**Hand-over after the customer visit: two-SSD adapter board**

The customer builds small storage computers with empty 3.5 inch drive bays. They want a board that carries two E1.S SSDs in place of one 3.5 inch drive, each on its own OCuLink port with four PCIe lanes at 16 GT/s. We expect 3,000 a year at a middle price.

**Bay**
- With drives fitted, no bigger than a 3.5 inch drive: 101.6 x 147 x 26.1 mm.
- Bosses tapped 6-32, 2 mm high, on a 95.25 x 44.45 mm pattern.
- Dry indoor air, about 4 l/s through the bay. It may warm by 15 °C at most.
- One SATA power lead per bay, 12 V ± 5%. Some leads carry no 3.3 V.

**Drives**
- 25 W each at 12 V, plus 25 mA at 3.3 V.
- Case 33.75 wide and 9.5 mm thick; 118.75 mm long overall, card edge included. Leave at least 1.5 mm between cases.
- Card to SFF-TA-1002 1C, 1.57 to 1.70 mm thick. Its mid-plane is 4.75 mm above the case's underside, and its centreline 3.6 mm left of the case's, seen from above with the tail pointing away.
- The thick case ends at most 113.9 mm from the card's tip. Beyond it is a tail 1.8 mm thick, with its underside 7.7 mm above the case's. Two holes for M2 screws are 26.5 mm apart, 116 mm from the tip.

**Use**
- Drives are changed with the power off, using ordinary screwdrivers.
- Handling: 25 N pushing a drive home, pulling a latched data lead or bearing on a screwdriver; 40 N pushing on the power lead.
- On their open test bench there is no airflow. They want to bolt on a standard 92 mm fan (82.5 mm hole square) and feed it 0.5 A at 5 V.
- Under 50 g without drives, for our letter pack.

**Making it**
Our electronics assembly shop will build it. There is no money for moulds or press tools, and only a few minutes of hand work per board.

# The design

**Two drives in one drive's footprint**

The drives settle the layout. End to end they need 237.5 mm, and the bay gives 147. Stacked, two cases and a 1.5 mm gap make 20.5 mm, which fits the height, but the upper drive then needs a second board and its own power connection. Side by side, the cases take 67.5 mm of the 101.6 mm width, and one board carries everything. I set them at a pitch of 35.7 mm, which leaves 1.95 mm between cases.

Along the length, the card's tip stops 26 mm from the connector edge, so a drive ends at 26 + 118.75 = 144.75 mm. A board of 101 x 146 mm covers that. The sockets' rear faces stand at 20 mm, which leaves room for the cable connectors in front.

**The case hangs lower than the board's surface**

A standard right-angle socket holds the card's mid-plane 3.05 mm above the board. The case reaches 4.75 mm below that plane, so its underside lies 1.7 mm below the board's top face. A solid board can't work with this socket, and a taller special socket would need tooling that we don't have. I cut a window.

Two windows would leave a web in the 1.95 mm between the cases, with no useful clearance. One window of 72.5 x 108.75 mm leaves about 1.5 mm outside each case and opens both faces of the drives to the air. It also settles the mass. The removed piece weighs 7.25 x 10.875 x 0.16 cm x 1.85 g/cm³ = 23 g. The product comes to about 31 g; with a solid board it would be 54 g, over the limit.

**Getting a drive past the crossbar**

The tail holes fall at 26 + 116 = 142 mm, so a crossbar must close the frame there. It runs from 140.25 to 146 mm, with its front edge level with the standoffs'. The longest case ends at 26 + 113.9 = 139.9 mm, and the 0.35 mm between them covers the router's 0.2 mm; an edge at 140 mm would leave only 0.1 mm. The tail's underside is 2.95 mm above the card's mid-plane, so the standoffs must be 3.05 + 2.95 = 6 mm high.

The difficulty is insertion. The slot is 5 mm deep, so the case starts about 5 mm further back, on top of the crossbar. A longer window would let it slide in level, but would remove the board under the tail holes. With fixed standoffs the case would have to clear 6 + 1.7 = 7.7 mm over about 109 mm, a tilt of 4 degrees. The slot is 1.8 mm high with about 4.6 mm of straight length. It allows 2.8 degrees with a 1.57 mm card and only 1.2 with a 1.70 mm card.

So the standoffs come off. The user screws them to the drive's tail, slides the card in with the case riding 1.7 mm up over the crossbar (0.9 degrees), lets the case drop into the window and fixes the standoffs from below.

The standoffs are bought brass parts, 3.5 mm across, knurled for fingers and tapped M2 right through. The same type of M2 x 3.5 screw serves both ends. It enters 1.9 mm through the 1.6 mm board and 1.7 mm through the tail. With no drive fitted, the tips stay 6 - 3.5 - 1.9 = 0.6 mm apart.

**Three connectors along one edge**

The two data ports are 13.4 mm wide and the power plug 29.8 mm. With each port centred on its socket, the right-hand port would end at x = 20.95 mm and the plug at 50.75, beyond the board's edge at 50.5. The other gaps are narrower still. I move both ports 12.2 mm left of their sockets, and the plug fits on the right with 3.25 mm between it and the nearest port.

About 9 mm remains between the ports' solder tails and the sockets'. The signal runs are short, so I use plain copper pairs over ground and no retimer. The ports stand 0.2 mm proud of the edge, so that the router's tolerance doesn't leave board in the way of a plug's grip.

**Power from a single lead**

At the lowest supply the drives draw 50 / 11.4 = 4.39 A, and the 3.3 V regulator brings this to about 4.45 A. Three 12 V blades share it at 1.48 A each, against a rating of 1.5. That leaves the drives almost no margin and a fan nothing, so the fan outlet, two empty holes behind the plug, uses the 5 V blades.

Since some leads lack 3.3 V, a linear regulator in a TO-252 case makes it from 12 V. It loses about 0.05 A x 8.7 V = 0.4 W in feeding the drives, too little to justify a switching converter. Without capacitors close to it the regulator could oscillate, so a 10 µF tantalum chip stands on each side of it, one for its input and one for its output. They are rated at 35 V, against 12.6 V at most. A 47 µF can capacitor between the sockets smooths load steps.

**Holding the connectors**

I design for 30 N on a data lead, 31 N on a drive and 45 N on the power lead, all above the brief. Each port has four legs of 0.3 x 1 mm: 30 / 1.2 = 25 MPa in shear. Each socket has two: 31 / 0.6 = 52 MPa, ignoring its pegs. The power plug also has two: 45 / 0.6 = 75 MPa, ignoring its solder tails. These are modest for stainless steel and brass. All 14 legs pass through plated slots and stand 0.7 mm out below for soldering.

**Making and assembling**

The board is four-layer FR4 with a black mask, etched, pressed, drilled, plated and routed. Routing needs no dedicated tool, which suits 3,000 a year, but it asks for rounded inside corners; these are 0.5 mm. Every other part is a catalogue item.

The shop prints paste, then places the regulator, capacitors, sockets, ports and power plug from above. After reflow, selective wave soldering from below fixes the legs. The waste piece is broken out of the window, the standoffs go on with their lower screws, and the upper screws follow.

**Check against the brief**

- **Size:** met. The board with its ports is 101 x 146.2 mm. With drives it stands 11.4 mm over the screw heads, or 12.4 mm from the bay floor on 2 mm bosses. The limit is 101.6 x 147 x 26.1 mm.
- **Bay pattern:** met at 95.25 x 44.45 mm, with 1 mm under the lower screw heads. The front holes lie 47.2 mm from the connector edge, where a 3.5 inch drive has 41.28, so the connectors stand 5.9 mm further out; I still have to ask the customer whether the bay has room for that. The hole centres are 2.9 mm from the side edges, so a screw head wider than 5.75 mm overhangs the board, and one wider than 6.35 mm passes the 101.6 mm limit. Ordinary 6-32 pan heads do, at up to 6.9 mm, so I pack four fillister screws, with heads of about 5.7 mm, with each board.
- **Gap between cases:** met, 35.7 - 33.75 = 1.95 mm against 1.5 mm.
- **Drive fit:** to be tested. The longest case clears the crossbar by 0.35 mm, and the standoffs leave no room for more. A 1.70 mm card has only 0.3 degrees in hand on the way in. The window also starts only 5.5 mm from the card's tip, and the case must begin behind that.
- **Power:** missed. At 11.4 V the 12 V blades have 1% in hand, and only if they share the current evenly. An overloaded blade can melt the plug, so the 12 V input needs a cut-off with a temperature sensor at the blades. Its trip point has to be worked out, and a trip stops both drives. The lack of margin itself stays open: the customer has to say whether the drives can be capped below 25 W or the bay given a second lead, for which the board would need a second plug.
- **3.3 V without that rail in the lead:** to be tested. The regulator's 1 A is ample, but its steadiness with the two chip capacitors has to be measured.
- **Four lanes at 16 GT/s:** to be tested. The connector pin maps also need checking against their drawings.
- **Air:** to be tested. 50 W into 4 l/s gives about 10 °C if all of it passes the drives.
- **Handling loads:** to be tested. The legs' shear stresses are low, but I haven't worked out the solder joints or the ports' latch windows.
- **Drive change with screwdrivers, power off:** to be tested with the drive fit, and possible only on the bench. In the bay, the crossbar overhangs the rear screws by 50 mm. A 30 N push would bend the two 14.25 mm rails until the lower screw heads met the bay floor, 1 mm below, and the lower screws can't be reached. On the bench the board is turned over for the lower screws, and the upper heads carry the push.
- **Fan:** the seat is met for the open bench, with washers, because a case can stand 0.1 mm below the board. A 92 mm fan's sides lie only 1.6 mm inside the bay holes' centres, so ordinary bosses would foul it. The plug can feed the fan: it takes 0.5 A, and a single 5 V blade is rated at 1.5 A. The cooling is to be tested.
- **Mass:** met, about 31 g, or 35 g with the four bay screws at about 1 g each, against 50 g.
- **Tooling:** met; no moulds or press tools.
- **Hand work:** to be timed; it is breaking out the waste piece, fitting four standoffs and eight screws, and packing the four bay screws.
- **Price:** not costed.

The model that follows leaves out the four loose bay screws and doesn't yet have the cut-off. We can't release the board until that is in and the customer has answered on the power and the bay's room, and until the cut-off, the drives' fit in the window, the regulator with its chip capacitors, the data lanes, the cooling and the handling loads are tested.

design.py (build123d, millimetres) builds the pieces and their assembly, and ends with product, the parts list, where each made piece names the folder of its shop programs. Its other words: bodies: what moves as one, the first standing still; joins: how the copies of a body hold; joints: a tree, each at 0 in the pose drawn; after: joints that move first; stops: copies that meet at the end of a range; order: each copy with the way it comes from, and how far; show: about six seconds of the product at work; stands: false if it is held, hung or bolted down; mounted: what a wall, door or bench holds; comes_out: pulls right out; part_of: the larger machine; yearly: how many are made in a year; spec: the ratings, loads, sizes and flows of such a product; tools: tool points with their payload.

FILE: design.py
"""Adapter board that carries two E1.S drives, each on its own OCuLink port."""
from build123d import *


# Board; its origin is the middle of the connector edge, on the underside
BOARD_W, BOARD_L, BOARD_T = 101, 146, 1.6
WINDOW_W, WINDOW_FRONT, WINDOW_BACK, ROUTER_R = 72.5, 31.5, 140.25, 0.5
TAB_W, TAB_RELIEF = 6, 0.3  # the router's reliefs at both ends of each break-off tab
TABS_BACK, TAB_SIDE = (-2.7, 6.1), 133.5
BAY_ACROSS, BAY_ALONG, BAY_FRONT, BAY_HOLE, BAY_RING = 95.25, 44.45, 47.2, 3.8, 5  # SFF-8301 bottom pattern, clear for 6-32 screws
FAN_SQUARE, FAN_Y, FAN_HOLE, FAN_RING = 82.5, 80.5, 4.5, 6  # seat of a 92 mm fan
OUTLET_X, OUTLET_Y, OUTLET_PITCH, OUTLET_HOLE, OUTLET_RING = 34.5, 16.2, 2.5, 1, 1.8  # two empty holes
LEG_L, LEG_DEPTH, LEG_SLOT = 1, 2.3, (0.6, 1.4)  # the connectors' legs pass through plated slots and are soldered from below

# Drive seats: E1.S (SFF-TA-1006), cases 33.75 x 118.75 whose card edge lies off centre.
# Two standoffs come off the board and are screwed to a drive's tail. The drive slides in within 1 degree of level, its case
# riding over the crossbar into the window, and the standoffs are screwed on from below
DRIVE_PITCH, CARD_OFFSET = 35.7, -3.6
TAIL_HOLES, TAIL_Y, TAIL_HOLE, TAIL_RING = 26.5, 142, 2.2, 3

# Knurled standoff, with the same screw in each end
POST_D, POST_H, POST_CHAMFER = 3.5, 6, 0.2
KNURL_TEETH, KNURL_DEPTH = 22, 0.1
THREAD_D, THREAD_PITCH = 2, 0.4  # M2, tapped right through
HEAD_D, HEAD_H, HEAD_R = 3.5, 1, 0.7  # low pan head
CROSS_D, CROSS_W, CROSS_DEPTH, CROSS_SLOPE = 2, 0.5, 0.9, 55
SCREW_L = 3.5  # grips 1.9 through the board and 1.7 through a drive's tail; with no drive the tips stay 0.6 apart

# Drive socket: SFF-TA-1002 1C, right angle; its origin is the middle of the rear face, on the board
SOCKET_Y, SOCKET_W, SOCKET_L, SOCKET_H = 20, 22, 11, 5.8
SOCKET_WAYS, SOCKET_PITCH = 28, 0.6
CARD_Z, SLOT_W, SLOT_H, SLOT_DEPTH, SLOT_LEAD = 3.05, 18.6, 1.8, 5, 0.4  # takes a card of 1.57
SPRING_W, SPRING_T, SPRING_GAP, SPRING_ROOT = 0.3, 0.15, 1.1, 1.6  # the card opens the gap to 1.57
SPRING_KNEE, SPRING_NIP, SPRING_TIP, SPRING_FLARE = -1, 2.5, 3.7, 0.6  # from the slot's floor
CHANNEL, CHANNEL_Y = (0.36, 5.2, 3.8), 7.6  # room for two opposed springs
SOCKET_TAIL, SOCKET_ROWS = 1.2, {"B": -0.1, "A": 2.9}  # length and middles of the solder tails
LOCK_WINDOW, LOCK_PITCH, LOCK_Y = (1, 1, 0.8), 5.4, 1.4  # windows in the roof that lock the contact wafer
CATCH, CATCH_X, CATCH_Z = (1.4, 0.6, 0.8), 9.6, 4.2  # its catches in the rear face
FOOT_RELIEF, FOOT_RELIEF_Y = (0.5, 3, 0.6), 4.5
HOLD_X, HOLD_Y, HOLD_L, HOLD_T, HOLD_H = 10.3, 7.7, 2.2, 0.3, 3
PEG_X, PEG_Y, PEG_D, PEG_L, PEG_HOLE = 9.6, 4.5, 1, 1.4, 1.2

# Data port: OCuLink SFF-8612 x4; its origin is the middle of the mouth, on the board
PORT_OFFSET, PORT_Y = -12.2, -0.2  # proud by the router's tolerance, so that the plug's grip clears the board's edge
PORT_W, PORT_H, PORT_L, PORT_LIFT = 13.4, 3.2, 8.2, 0.5
SHELL_T, SHELL_R, KEY_BEVEL = 0.3, 0.5, 1.2
FLAP_W, FLAP_Y, FLAP_H = 11.2, 9.5, 2.4  # the roof runs on and folds down over the back
LATCH_W, LATCH_L, LATCH_Y, LATCH_DROP = 1.5, 1, 1.4, 0.7  # windows for the plug's teeth
LANCE_W, LANCE_L, LANCE_X, LANCE_ANGLE = 2.1, 1.3, 3.5, 15  # lanced tabs that lock the body
LANCE_CUT, LANCE_POCKET = 0.2, 0.9
NOSE_DEPTH, FLOOR_L = 5.95, 6.5  # nose of the SFF-8611 plug; behind it the floor is open for the tails
TONGUE_W, TONGUE_T, TONGUE_Y, TONGUE_Z, TONGUE_LEAD = 11.2, 0.8, 0.6, 2.4, 0.2
PORT_WAYS, PORT_PITCH, PIN_W, PIN_T = 21, 0.5, 0.25, 0.12
PIN_TIP, PIN_BACK, PIN_KNEE = 1.4, 8.7, 1.2  # the upper row comes down inside the flap and slants out under it to its heel
PORT_TAIL, PORT_ROWS = 0.9, {"A": 10.2, "B": 7.4}
PORT_LEG_X, PORT_LEGS_Y = (PORT_W - SHELL_T) / 2, (3.2, 6.6)
LEG_SHOULDER = 1.8  # longer than the slot: the shell stands level on its four shoulders

# Power plug: SATA 15 pin; its origin is the middle of the front, on the board
POWER_X, POWER_Y, POWER_W, POWER_L, POWER_H = 26.9, 0.4, 29.8, 8.4, 4
MOUTH_W, MOUTH_L = 24, 5  # room for the lead's housing
GUIDE_W, GUIDE_H, GUIDE_LEAD = 28.4, 2.6, 0.3
RIB_W, RIB_L = 1, 0.8
BLADE_BED = (20.8, 4.4, 1.23)  # the L-shaped tongue
BED_Z, L_KEY_W, L_KEY_H = 0.9, 1.15, 2.4
BLADES, BLADE_PITCH, BLADE_W, BLADE_T, BLADES_X = 15, 1.27, 0.9, 0.2, 0.65
BLADE_TIP, BLADE_LEAD, LONG_BLADES = 1.6, 0.5, (4, 5, 6, 10, 11, 12)  # a plug without pre-charge: the grounds and pin 11 meet first
BLADE_RECESS = (1, 0.7)  # depth and height of the recess in the rear wall where each blade comes out
POWER_TAIL, POWER_ROW = 1.6, 9.2
POWER_LOCK_X, POWER_LOCK_Y, POWER_LOCK_L, POWER_LOCK_H = 13.4, 6.7, 2, 2.5

# Regulator, TO-252; its origin is that of its land pattern
REGULATOR_AT, CASE, CASE_FACE, CASE_DRAFT = (-14.8, 9), (6.5, 6.1, 2.3), -3.1, 5
HEAT_TAB, HEAT_TAB_Y = (5.3, 5.4, 0.5), 1.3  # under the case
LEAD_PITCH, LEAD_W, LEAD_T, LEAD_Z = 4.56, 0.8, 0.4, 1.2
LEAD_IN, LEAD_KNEE, LEAD_OUT, STUB_L = 1, 0.6, 2.8, 0.8

# Bulk capacitor, a surface-mount can with its plus pole toward the window
CAN_AT, CAN_D, CAN_H, CAN_R = (-4, 21.6), 6.3, 5.8, 0.4
CRIMP_Z, CRIMP_R = 1.7, 0.3
BASE_W, BASE_H, BASE_BEVEL = 6.6, 0.9, 1.1
CAN_LEAD, CAN_LEAD_GAP = (0.7, 2.9, 0.2), 2  # under the base

# The regulator's chip capacitors, for its output on the left and its input on the right
CHIPS, CHIP, CHIP_END = [(-21.4, 6), (-8.2, 6)], (3.2, 6, 2.5), (2.2, 1.3, 0.15)  # the ends fold under the case

DRIVES_X = [DRIVE_PITCH / 2, -DRIVE_PITCH / 2]
SOCKETS = [(x + CARD_OFFSET, SOCKET_Y) for x in DRIVES_X]
PORTS = [(x + PORT_OFFSET, PORT_Y) for x, _ in SOCKETS]
POSTS = [(x + side * TAIL_HOLES / 2, TAIL_Y) for x in DRIVES_X for side in (1, -1)]
BAY_HOLES = [(side * BAY_ACROSS / 2, BAY_FRONT + n * BAY_ALONG) for side in (1, -1) for n in (0, 1)]
FAN_HOLES = [(side * FAN_SQUARE / 2, FAN_Y + end * FAN_SQUARE / 2) for side in (1, -1) for end in (1, -1)]
OUTLET_HOLES = [(OUTLET_X + side * OUTLET_PITCH / 2, OUTLET_Y) for side in (1, -1)]
SOCKET_PEGS = [(side * PEG_X, PEG_Y) for side in (1, -1)]
SOCKET_LEGS = [(side * HOLD_X, HOLD_Y) for side in (1, -1)]
PORT_LEGS = [(side * PORT_LEG_X, y) for side in (1, -1) for y in PORT_LEGS_Y]
POWER_LEGS = [(side * POWER_LOCK_X, POWER_LOCK_Y) for side in (1, -1)]
REGULATOR_LEADS = [(side * LEAD_PITCH / 2, CASE_FACE) for side in (1, -1)]
ON_BOARD = (Align.CENTER, Align.CENTER, Align.MIN)
FROM_FRONT = (Align.CENTER, Align.MIN, Align.MIN)
HANGING = (Align.CENTER, Align.CENTER, Align.MAX)


def spread(origins, points):
    return [(x + u, y + v) for x, y in origins for u, v in points]


def blade_x(number):
    return BLADES_X + (number - (BLADES + 1) / 2) * BLADE_PITCH


def strip(path, thickness, width):
    """A contact: strip bent along a path in y and z."""
    with BuildPart() as contact:
        with BuildLine(Plane.YZ):
            FilletPolyline(*path, radius=thickness)
        with BuildSketch(Plane.XZ.offset(-path[0][0])), Locations((0, path[0][1])):
            Rectangle(width, thickness)
        sweep()
    return contact.part


def board_outline():
    with BuildSketch() as outline:
        Rectangle(BOARD_W, BOARD_L, align=(Align.CENTER, Align.MIN))
        with Locations((0, (WINDOW_FRONT + WINDOW_BACK) / 2)):
            RectangleRounded(WINDOW_W, WINDOW_BACK - WINDOW_FRONT, ROUTER_R, mode=Mode.SUBTRACT)
        with Locations(*[(x, WINDOW_BACK + TAB_RELIEF - ROUTER_R) for x in TABS_BACK]), GridLocations(TAB_W, 0, 2, 1):
            Circle(ROUTER_R, mode=Mode.SUBTRACT)
        with Locations((ROUTER_R - TAB_RELIEF - WINDOW_W / 2, TAB_SIDE)), GridLocations(0, TAB_W, 1, 2):
            Circle(ROUTER_R, mode=Mode.SUBTRACT)
    return outline.sketch


def make_board():
    with BuildPart() as board:
        with BuildSketch():
            add(board_outline())
            with Locations(*spread(SOCKETS, SOCKET_LEGS), *spread(PORTS, PORT_LEGS), *spread([(POWER_X, POWER_Y)], POWER_LEGS)):
                SlotOverall(LEG_SLOT[1], LEG_SLOT[0], rotation=90, mode=Mode.SUBTRACT)
        extrude(amount=BOARD_T)
        for places, d in ((BAY_HOLES, BAY_HOLE), (FAN_HOLES, FAN_HOLE), (POSTS, TAIL_HOLE),
                          (OUTLET_HOLES, OUTLET_HOLE), (spread(SOCKETS, SOCKET_PEGS), PEG_HOLE)):
            with Locations(*places):
                Hole(d / 2)
    return board.part


def make_standoff():
    with BuildPart() as post:
        Cylinder(POST_D / 2, POST_H, align=ON_BOARD)
        chamfer(post.edges().filter_by(GeomType.CIRCLE), POST_CHAMFER)
        with BuildSketch(), PolarLocations(POST_D / 2, KNURL_TEETH):
            RegularPolygon(KNURL_DEPTH, 4)
        extrude(amount=POST_H, mode=Mode.SUBTRACT)
        Hole(THREAD_D / 2)
    return post.part


def make_drive_screw():
    with BuildPart() as screw:
        Cylinder(HEAD_D / 2, HEAD_H, align=ON_BOARD)
        fillet(screw.edges().sort_by(Axis.Z)[-1], HEAD_R)
        Cylinder(THREAD_D / 2, SCREW_L, align=HANGING)
        chamfer(screw.edges().sort_by(Axis.Z)[0], THREAD_PITCH / 2)
        with BuildSketch(Plane.XZ, Plane.YZ), Locations((0, HEAD_H)):
            Trapezoid(CROSS_D, CROSS_DEPTH, CROSS_SLOPE, rotation=180, align=(Align.CENTER, Align.MIN))
        extrude(amount=CROSS_W / 2, both=True, mode=Mode.SUBTRACT)
    return screw.part


def make_socket_contacts():
    """Two opposed rows of springs; the upper row's tails show behind the housing."""
    floor, foot = SOCKET_L - SLOT_DEPTH, SPRING_T / 2
    springs = []
    for row, side in (("B", 1), ("A", -1)):
        toe, heel = SOCKET_ROWS[row] - SOCKET_TAIL / 2, SOCKET_ROWS[row] + SOCKET_TAIL / 2
        root, nip = CARD_Z + side * SPRING_ROOT, CARD_Z + side * (SPRING_GAP + SPRING_T) / 2
        path = [(toe, foot), (heel, foot), (heel, root), (floor + SPRING_KNEE, root),
                (floor + SPRING_NIP, nip), (floor + SPRING_TIP, nip + side * SPRING_FLARE)]
        springs.append(strip(path, SPRING_T, SPRING_W))
    with BuildPart() as contacts:
        with GridLocations(SOCKET_PITCH, 0, SOCKET_WAYS, 1):
            add(springs)
    return contacts.part


def make_socket_hold_down():
    with BuildPart() as tab:
        with Locations((0, 0, SOCKET_H)):
            Box(HOLD_T, HOLD_L, HOLD_H, align=HANGING)
            Box(HOLD_T, LEG_L, SOCKET_H + LEG_DEPTH, align=HANGING)
    return tab.part


def make_socket_housing():
    with BuildPart() as housing:
        Box(SOCKET_W, SOCKET_L, SOCKET_H, align=FROM_FRONT)
        with Locations((0, SOCKET_L, CARD_Z)):
            Box(SLOT_W, 2 * SLOT_DEPTH, SLOT_H, mode=Mode.SUBTRACT)
        chamfer(housing.faces().sort_by(Axis.Y)[-1].inner_wires()[0].edges(), SLOT_LEAD)
        with Locations((0, CHANNEL_Y, CARD_Z)), GridLocations(SOCKET_PITCH, 0, SOCKET_WAYS, 1):
            Box(*CHANNEL, mode=Mode.SUBTRACT)
        with Locations((0, LOCK_Y, SOCKET_H)), GridLocations(LOCK_PITCH, 0, 2, 1):
            Box(*LOCK_WINDOW, align=HANGING, mode=Mode.SUBTRACT)
        with Locations((0, 0, CATCH_Z)), GridLocations(2 * CATCH_X, 0, 2, 1):
            Box(*CATCH, align=FROM_FRONT, mode=Mode.SUBTRACT)
        with Locations((0, FOOT_RELIEF_Y)), GridLocations(SOCKET_W - FOOT_RELIEF[0], 0, 2, 1):
            Box(*FOOT_RELIEF, align=ON_BOARD, mode=Mode.SUBTRACT)
        with Locations(*SOCKET_PEGS):
            Cylinder(PEG_D / 2, PEG_L, align=HANGING)
        with Locations(*SOCKET_LEGS):
            add(make_socket_hold_down(), mode=Mode.SUBTRACT)
        add(make_socket_contacts(), mode=Mode.SUBTRACT)
    return housing.part


def port_section(inset):
    """The shell's section, with one lower corner bevelled as the plug's key."""
    half, top = PORT_W / 2, PORT_LIFT + PORT_H
    with BuildSketch() as section:
        Polygon((half, PORT_LIFT), (half, top), (-half, top), (-half, PORT_LIFT + KEY_BEVEL), (KEY_BEVEL - half, PORT_LIFT), align=None)
        fillet(section.vertices(), SHELL_R)
        if inset:
            offset(amount=-inset)
    return section.sketch


def make_port_shell():
    top = PORT_LIFT + PORT_H
    with BuildPart() as shell:
        with BuildSketch(Plane.XZ):
            add(port_section(0))
        extrude(amount=-PORT_L)
        with Locations(*PORT_LEGS):
            Box(SHELL_T, LEG_SHOULDER, PORT_H / 2 + PORT_LIFT, align=ON_BOARD)
            Box(SHELL_T, LEG_L, LEG_DEPTH, align=HANGING)
        with BuildSketch(Plane.XZ):
            add(port_section(SHELL_T))
        extrude(amount=-PORT_L, mode=Mode.SUBTRACT)
        with Locations((0, FLOOR_L)):
            Box(FLAP_W, PORT_L, PORT_H / 2, align=FROM_FRONT, mode=Mode.SUBTRACT)
        roof, back = top - SHELL_T / 2, FLAP_Y - SHELL_T / 2
        add(strip([(PORT_L, roof), (back, roof), (back, top - FLAP_H)], SHELL_T, FLAP_W))
        with Locations((0, LATCH_Y, top)), GridLocations(PORT_W - LATCH_W, 0, 2, 1):
            Box(LATCH_W, LATCH_L, LATCH_DROP, align=HANGING, mode=Mode.SUBTRACT)
        for side, turn in ((1, 180), (-1, 0)):
            with Locations(Location((side * (LANCE_X + LANCE_W / 2), NOSE_DEPTH + LANCE_L / 2, top), (0, 0, turn))):
                at_root = (Align.MIN, Align.CENTER, Align.MAX)
                Box(LANCE_W, LANCE_L, SHELL_T, align=at_root, mode=Mode.SUBTRACT)
                Box(LANCE_W - LANCE_CUT, LANCE_L - LANCE_CUT, SHELL_T, rotation=(0, LANCE_ANGLE, 0), align=at_root)
    return shell.part


def make_port_contacts():
    """A row on each face of the tongue."""
    pins = []
    for row, side in (("A", 1), ("B", -1)):
        level, foot = TONGUE_Z + side * (TONGUE_T - PIN_T) / 2, PIN_T / 2
        heel, toe = PORT_ROWS[row] - PORT_TAIL / 2, PORT_ROWS[row] + PORT_TAIL / 2
        down = [(PIN_BACK, level), (PIN_BACK, PIN_KNEE)] if row == "A" else [(heel, level)]
        pins.append(strip([(PIN_TIP, level), *down, (heel, foot), (toe, foot)], PIN_T, PIN_W))
    with BuildPart() as contacts:
        with GridLocations(PORT_PITCH, 0, PORT_WAYS, 1):
            add(pins)
    return contacts.part


def make_port_body():
    with BuildPart() as body:
        with Locations((0, TONGUE_Y, TONGUE_Z - TONGUE_T / 2)):
            Box(TONGUE_W, NOSE_DEPTH - TONGUE_Y, TONGUE_T, align=FROM_FRONT)
        chamfer(body.faces().sort_by(Axis.Y)[0].edges(), TONGUE_LEAD)
        with BuildSketch(Plane.XZ.offset(-NOSE_DEPTH)):
            add(port_section(SHELL_T))
        extrude(amount=NOSE_DEPTH + SHELL_T - FLAP_Y)
        with Locations((0, NOSE_DEPTH + LANCE_L / 2, PORT_LIFT + PORT_H)), GridLocations(2 * LANCE_X, 0, 2, 1):
            Box(LANCE_W + LANCE_CUT, LANCE_L, LANCE_POCKET, align=HANGING, mode=Mode.SUBTRACT)
        add([make_port_contacts(), make_port_shell()], mode=Mode.SUBTRACT)
    return body.part


def make_power_blades():
    level, foot, heel = BED_Z + BLADE_BED[2] - BLADE_T / 2, BLADE_T / 2, POWER_ROW - POWER_TAIL / 2 + BLADE_T / 2
    with BuildPart() as blades:
        for number in range(1, BLADES + 1):
            tip = BLADE_TIP - BLADE_LEAD * (number in LONG_BLADES)
            path = [(tip, level), (heel, level), (heel, foot), (POWER_ROW + POWER_TAIL / 2, foot)]
            blade = strip(path, BLADE_T, BLADE_W)
            with Locations((blade_x(number), 0)):
                add(blade)
    return blades.part


def make_power_lock():
    with BuildPart() as lock:
        Box(HOLD_T, POWER_LOCK_L, POWER_LOCK_H, align=ON_BOARD)
        Box(HOLD_T, LEG_L, LEG_DEPTH, align=HANGING)
    return lock.part


def make_power_housing():
    bed_w, bed_l, bed_t = BLADE_BED
    with BuildPart() as housing:
        Box(POWER_W, POWER_L, POWER_H, align=FROM_FRONT)
        with Locations((0, 0, (POWER_H - GUIDE_H) / 2)):
            Box(GUIDE_W, MOUTH_L, GUIDE_H, align=FROM_FRONT, mode=Mode.SUBTRACT)
        chamfer(housing.faces().sort_by(Axis.Y)[0].inner_wires()[0].edges(), GUIDE_LEAD)
        Box(MOUTH_W, MOUTH_L, POWER_H, align=FROM_FRONT, mode=Mode.SUBTRACT)
        with Locations((0, POWER_L)), GridLocations(POWER_W - RIB_W, 0, 2, 1):
            Box(RIB_W, RIB_L, POWER_H, align=FROM_FRONT)
        with Locations((0, MOUTH_L - bed_l, BED_Z)):
            Box(*BLADE_BED, align=FROM_FRONT)
            with Locations(((L_KEY_W - bed_w) / 2, 0)):
                Box(L_KEY_W, bed_l, L_KEY_H, align=FROM_FRONT)
        chamfer(housing.faces().filter_by(Plane.XZ).sort_by_distance((0, 0, BED_Z))[0].edges(), GUIDE_LEAD)
        with Locations((BLADES_X, MOUTH_L, BED_Z + bed_t)), GridLocations(BLADE_PITCH, 0, BLADES, 1):
            Box(BLADE_W, *BLADE_RECESS, align=FROM_FRONT, mode=Mode.SUBTRACT)
        with Locations(*POWER_LEGS):
            add(make_power_lock(), mode=Mode.SUBTRACT)
        add(make_power_blades(), mode=Mode.SUBTRACT)
    return housing.part


def make_regulator_tab():
    """The heat tab, which ends in the cropped middle lead."""
    stub = strip([(CASE_FACE - STUB_L, LEAD_Z), (CASE_FACE + LEAD_IN, LEAD_Z), (HEAT_TAB_Y, HEAT_TAB[2] / 2)], LEAD_T, LEAD_W)
    with BuildPart() as tab:
        with Locations((0, HEAT_TAB_Y)):
            Box(*HEAT_TAB, align=ON_BOARD)
        add(stub)
    return tab.part


def make_regulator_lead():
    foot = LEAD_T / 2
    path = [(LEAD_IN, LEAD_Z), (-LEAD_KNEE, LEAD_Z), (-LEAD_KNEE - LEAD_Z + foot, foot), (-LEAD_OUT, foot)]
    return strip(path, LEAD_T, LEAD_W)

def make_regulator_case():
    with BuildPart() as case:
        with BuildSketch(), Locations((0, CASE_FACE)):
            Rectangle(*CASE[:2], align=(Align.CENTER, Align.MIN))
        extrude(amount=CASE[2], taper=CASE_DRAFT)
        add(make_regulator_tab(), mode=Mode.SUBTRACT)
        with Locations(*REGULATOR_LEADS):
            add(make_regulator_lead(), mode=Mode.SUBTRACT)
    return case.part


def make_capacitor_can():
    with BuildPart() as can:
        with Locations((0, 0, BASE_H)):
            Cylinder(CAN_D / 2, CAN_H - BASE_H, align=ON_BOARD)
        fillet(can.edges().filter_by(GeomType.CIRCLE), CAN_R)
        with Locations((0, 0, CRIMP_Z)):
            Torus(CAN_D / 2 + CRIMP_R / 3, CRIMP_R, mode=Mode.SUBTRACT)
    return can.part


def make_capacitor_lead():
    with BuildPart() as lead:
        with Locations((0, CAN_LEAD_GAP / 2)):
            Box(*CAN_LEAD, align=FROM_FRONT)
            Box(CAN_LEAD[0], CAN_LEAD[2], BASE_H, align=FROM_FRONT)
    return lead.part

def make_capacitor_base():
    with BuildPart() as base:
        Box(BASE_W, BASE_W, BASE_H, align=ON_BOARD)
        chamfer(base.edges().filter_by(Axis.Z).group_by(Axis.Y)[-1], BASE_BEVEL)
        with PolarLocations(0, 2):
            add(make_capacitor_lead(), mode=Mode.SUBTRACT)
    return base.part


def make_chip_end():
    at_end = (Align.CENTER, Align.MAX, Align.MIN)
    with BuildPart() as end:
        with Locations((0, CHIP[1] / 2)):
            Box(*CHIP_END, align=at_end)
            Box(CHIP_END[0], CHIP_END[2], CHIP[2] / 2, align=at_end)
    return end.part


def make_chip_case():
    with BuildPart() as case:
        Box(*CHIP, align=ON_BOARD)
        with PolarLocations(0, 2):
            add(make_chip_end(), mode=Mode.SUBTRACT)
    return case.part


UNDERSIDE = HEAD_H  # the lower screws' heads lie under the board, which the host carries on bosses 2 or more high
TOP = UNDERSIDE + BOARD_T
POST_TOP = TOP + POST_H

if __name__ == "__main__":
    standoff, drive_screw = make_standoff(), make_drive_screw()
    housing, springs, hold_down = make_socket_housing(), make_socket_contacts(), make_socket_hold_down()
    shell, body, pins, lock = make_port_shell(), make_port_body(), make_port_contacts(), make_power_lock()
    regulator_lead, capacitor_lead = make_regulator_lead(), make_capacitor_lead()
    chip_case, chip_end = make_chip_case(), make_chip_end()
    assembly = Compound(children=[
        Location((0, 0, UNDERSIDE)) * make_board(),  # Board-1
        *[Location((x, y, TOP)) * housing for x, y in SOCKETS],  # Socket housing
        *[Location((x, y, TOP)) * springs for x, y in SOCKETS],  # Socket contacts
        *[Location((x, y, TOP)) * hold_down for x, y in spread(SOCKETS, SOCKET_LEGS)],  # Socket hold-down
        *[Location((x, y, TOP)) * shell for x, y in PORTS],  # Port shell
        *[Location((x, y, TOP)) * body for x, y in PORTS],  # Port body
        *[Location((x, y, TOP)) * pins for x, y in PORTS],  # Port contacts
        Location((POWER_X, POWER_Y, TOP)) * make_power_housing(),  # Power housing-1
        Location((POWER_X, POWER_Y, TOP)) * make_power_blades(),  # Power blades-1
        *[Location((POWER_X + x, POWER_Y + y, TOP)) * lock for x, y in POWER_LEGS],  # Power lock
        Location((*REGULATOR_AT, TOP)) * make_regulator_case(),  # Regulator case-1
        Location((*REGULATOR_AT, TOP)) * make_regulator_tab(),  # Regulator tab-1
        *[Location((x, y, TOP)) * regulator_lead for x, y in spread([REGULATOR_AT], REGULATOR_LEADS)],  # Regulator lead
        Location((*CAN_AT, TOP)) * make_capacitor_can(),  # Capacitor can-1
        Location((*CAN_AT, TOP)) * make_capacitor_base(),  # Capacitor base-1
        *[Location((*CAN_AT, TOP), (0, 0, turn)) * capacitor_lead for turn in (0, 180)],  # Capacitor lead
        *[Location((x, y, TOP)) * chip_case for x, y in CHIPS],  # Chip case
        *[Location((x, y, TOP), (0, 0, turn)) * chip_end for x, y in CHIPS for turn in (0, 180)],  # Chip end
        *[Location((x, y, TOP)) * standoff for x, y in POSTS],  # Standoff
        *[Location((x, y, z), (flip, 0, 0)) * drive_screw for z, flip in ((POST_TOP, 0), (UNDERSIDE, 180)) for x, y in POSTS],  # Drive screw
    ])


def copies(name, count):
    return [f"{name}-{n + 1}" for n in range(count)]


SOCKET = "SFF-TA-1002 1C right-angle card edge socket, 56 contacts, 1.1 A a contact"
PORT = "OCuLink SFF-8612 x4 right-angle receptacle, 42 contacts"
POWER = "SATA 15 pin right-angle power plug, 1.5 A a contact"
REGULATOR = "linear regulator 1117, 3.3 V 1 A, TO-252, 0.6 W"
CAPACITOR = "aluminium electrolytic capacitor 47 uF 25 V, 6.3 x 5.8, surface mount"
CHIP_CAPACITOR = "tantalum chip capacitor 10 uF 35 V, 6 x 3.2 x 2.5, surface mount"
SOLDERED = {"Socket contacts": 2, "Socket hold-down": 4, "Port shell": 2, "Port contacts": 2, "Power blades": 1, "Power lock": 2,
            "Regulator tab": 1, "Regulator lead": 2, "Capacitor lead": 2, "Chip end": 4}
UNSCREW = 360 * SCREW_L / THREAD_PITCH
SCREWS = [f"drive screw {n + 1}" for n in range(2 * len(POSTS))]
UPPER, LOWER = SCREWS[:len(POSTS)], SCREWS[len(POSTS):]
STANDOFFS = [f"standoff {n + 1}" for n in range(len(POSTS))]
DRAW_OUT = 10  # unscrewed, a standoff slides off the crossbar, out of the drive's way

product = {
    "name": "Dual OCuLink to E1.S SSD adapter board",
    "yearly": 3000,
    "pieces": {
        "Board": {"folder": "board", "material": "FR4", "finish": "black mask"},
        "Standoff": {"bought": f"round knurled standoff M2 x {POST_H}, female-female, {POST_D} across, brass", "material": "brass", "finish": "brass",
                     "threads": [{"male": False, "d": THREAD_D, "pitch": THREAD_PITCH, "from": [0, 0, POST_H], "to": [0, 0, 0]}]},
        "Drive screw": {"bought": f"M2x{SCREW_L} low pan head screw, cross recess PH0", "material": "steel", "finish": "nickel",
                        "threads": [{"male": True, "d": THREAD_D, "pitch": THREAD_PITCH, "from": [0, 0, 0], "to": [0, 0, -SCREW_L]}]},
        "Socket housing": {"bought": SOCKET, "material": "LCP V0", "finish": "black plastic", "grams": 1.9},
        "Socket contacts": {"bought": SOCKET, "material": "phosphor bronze", "finish": "tin"},  # 56 separate springs, gilt at the nip
        "Socket hold-down": {"bought": SOCKET, "material": "brass", "finish": "tin"},
        "Port shell": {"bought": PORT, "material": "stainless steel 304", "finish": "nickel"},
        "Port body": {"bought": PORT, "material": "LCP V0", "finish": "black plastic", "grams": 0.2},
        "Port contacts": {"bought": PORT, "material": "phosphor bronze", "finish": "gold"},  # 42 separate contacts with tinned tails
        "Power housing": {"bought": POWER, "material": "LCP V0", "finish": "black plastic", "grams": 0.9},
        "Power blades": {"bought": POWER, "material": "brass", "finish": "gold"},  # 15 separate blades with tinned tails
        "Power lock": {"bought": POWER, "material": "brass", "finish": "tin"},
        "Regulator case": {"bought": REGULATOR, "material": "epoxy", "finish": "black plastic", "grams": 0.2},
        "Regulator tab": {"bought": REGULATOR, "material": "copper", "finish": "tin"},
        "Regulator lead": {"bought": REGULATOR, "material": "copper", "finish": "tin"},
        "Capacitor can": {"bought": CAPACITOR, "material": "aluminium", "finish": "aluminium", "grams": 0.3},
        "Capacitor base": {"bought": CAPACITOR, "material": "PPS", "finish": "black plastic", "grams": 0.05},
        "Capacitor lead": {"bought": CAPACITOR, "material": "copper", "finish": "tin"},
        "Chip case": {"bought": CHIP_CAPACITOR, "material": "epoxy", "finish": "black plastic", "grams": 0.13},
        "Chip end": {"bought": CHIP_CAPACITOR, "material": "copper", "finish": "tin"},
    },
    "bodies": {"board": ["Board-1"], **{name: [copy] for name, copy in zip(STANDOFFS + SCREWS, copies("Standoff", 4) + copies("Drive screw", 8))}},
    "joins": [[copy, "Board-1", "solder"] for name, count in SOLDERED.items() for copy in copies(name, count)],
    "joints": [*[{"name": name, "type": "slide", "on": "board", "moves": name, "at": [x, y, TOP], "axis": [0, 1, 0],
                  "range": [0, DRAW_OUT], "comes_out": True, "after": {screw: UNSCREW}} for name, screw, (x, y) in zip(STANDOFFS, LOWER, POSTS)],
               *[{"name": name, "type": "screw", "on": post, "moves": name, "at": [x, y, z], "axis": [0, 0, way],
                  "pitch": THREAD_PITCH, "range": [0, UNSCREW], "comes_out": True}
                 for names, z, way in ((UPPER, POST_TOP, 1), (LOWER, UNDERSIDE, -1)) for name, post, (x, y) in zip(names, STANDOFFS, POSTS)]],
    "stops": [{"joint": name, "at": 0, "between": [screw, seat]}
              for name, screw, seat in zip(SCREWS, copies("Drive screw", 8), copies("Standoff", 4) + 4 * ["Board-1"])],
    "order": [
        {"put": ["Board-1"]},
        {"put": ["Regulator case-1", "Regulator tab-1", *copies("Regulator lead", 2)], "from": [0, 0, 1], "travel": 10},
        {"put": ["Capacitor can-1", "Capacitor base-1", *copies("Capacitor lead", 2)], "from": [0, 0, 1], "travel": 10},
        *[{"put": [f"Chip case-{n}", f"Chip end-{2 * n - 1}", f"Chip end-{2 * n}"], "from": [0, 0, 1], "travel": 10} for n in (1, 2)],
        *[{"put": [f"Socket housing-{n}", f"Socket contacts-{n}", f"Socket hold-down-{2 * n - 1}", f"Socket hold-down-{2 * n}"],
           "from": [0, 0, 1], "travel": 10} for n in (1, 2)],
        *[{"put": [f"Port shell-{n}", f"Port body-{n}", f"Port contacts-{n}"], "from": [0, 0, 1], "travel": 10} for n in (1, 2)],
        {"put": ["Power housing-1", "Power blades-1", *copies("Power lock", 2)], "from": [0, 0, 1], "travel": 10},
        {"put": copies("Standoff", 4), "from": [0, 0, 1], "travel": 10},
        {"put": copies("Drive screw", 8)[4:], "from": [0, 0, -1], "travel": 10},
        {"put": copies("Drive screw", 4), "from": [0, 0, 1], "travel": 10},
    ],
    "show": [{"move": {name: UNSCREW for name in SCREWS}, "seconds": 1.5},
             {"move": {name: DRAW_OUT for name in STANDOFFS}, "seconds": 1},
             {"move": {name: 0 for name in STANDOFFS}, "seconds": 1},
             {"move": {name: 0 for name in SCREWS}, "seconds": 1.5},
             {"light": True, "seconds": 1.5}],
    "stands": False, "mounted": ["Board-1"], "part_of": "computer",
    "spec": {"size": [BOARD_W, BOARD_L - PORT_Y, POST_TOP + HEAD_H], "grams": 31, "volts": 12, "watts": 50,  # passed on to two drives of 25 W; the board itself loses 0.6 W
             "mates": [["Board-1", "fan 92 seat"],
                       ["Board-1", "drive 3.5"],  # only the pattern of its bottom holes, untapped and 5.9 further from the connectors
                       ["Socket housing-1", "E1.S bay"],  # an open seat of socket and standoffs, with no walls
                       ["Socket housing-1", "SFF-TA-1002 1C"], ["Port shell-1", "OCuLink SFF-8612"], ["Power housing-1", "SATA power"]],
             "swap": {"pull": [0, -1, 0], "grip": "Board-1", "tools": True},  # with the power off, after the leads and the bay's four screws
             "air": {"in": [0, -1, 0], "watts": 50, "rise": 15},  # the host's air takes the drives' heat over the open board
             "amps": {"Power blades-1": 4.45},  # at the lowest supply of 11.4 V, through three of the blades, 1.48 A each
             "loads": [{"on": "Standoff-2", "newtons": 30, "way": [0, 0, -1]},  # a screwdriver bears down
                       {"on": "Socket housing-1", "newtons": 31, "way": [0, -1, 0]},  # a drive is pushed home
                       {"on": "Port shell-1", "newtons": 30, "way": [0, -1, 0]},  # a latched cable is pulled
                       {"on": "Power housing-1", "newtons": 45, "way": [0, 1, 0]}]},  # the power lead is pushed on
}
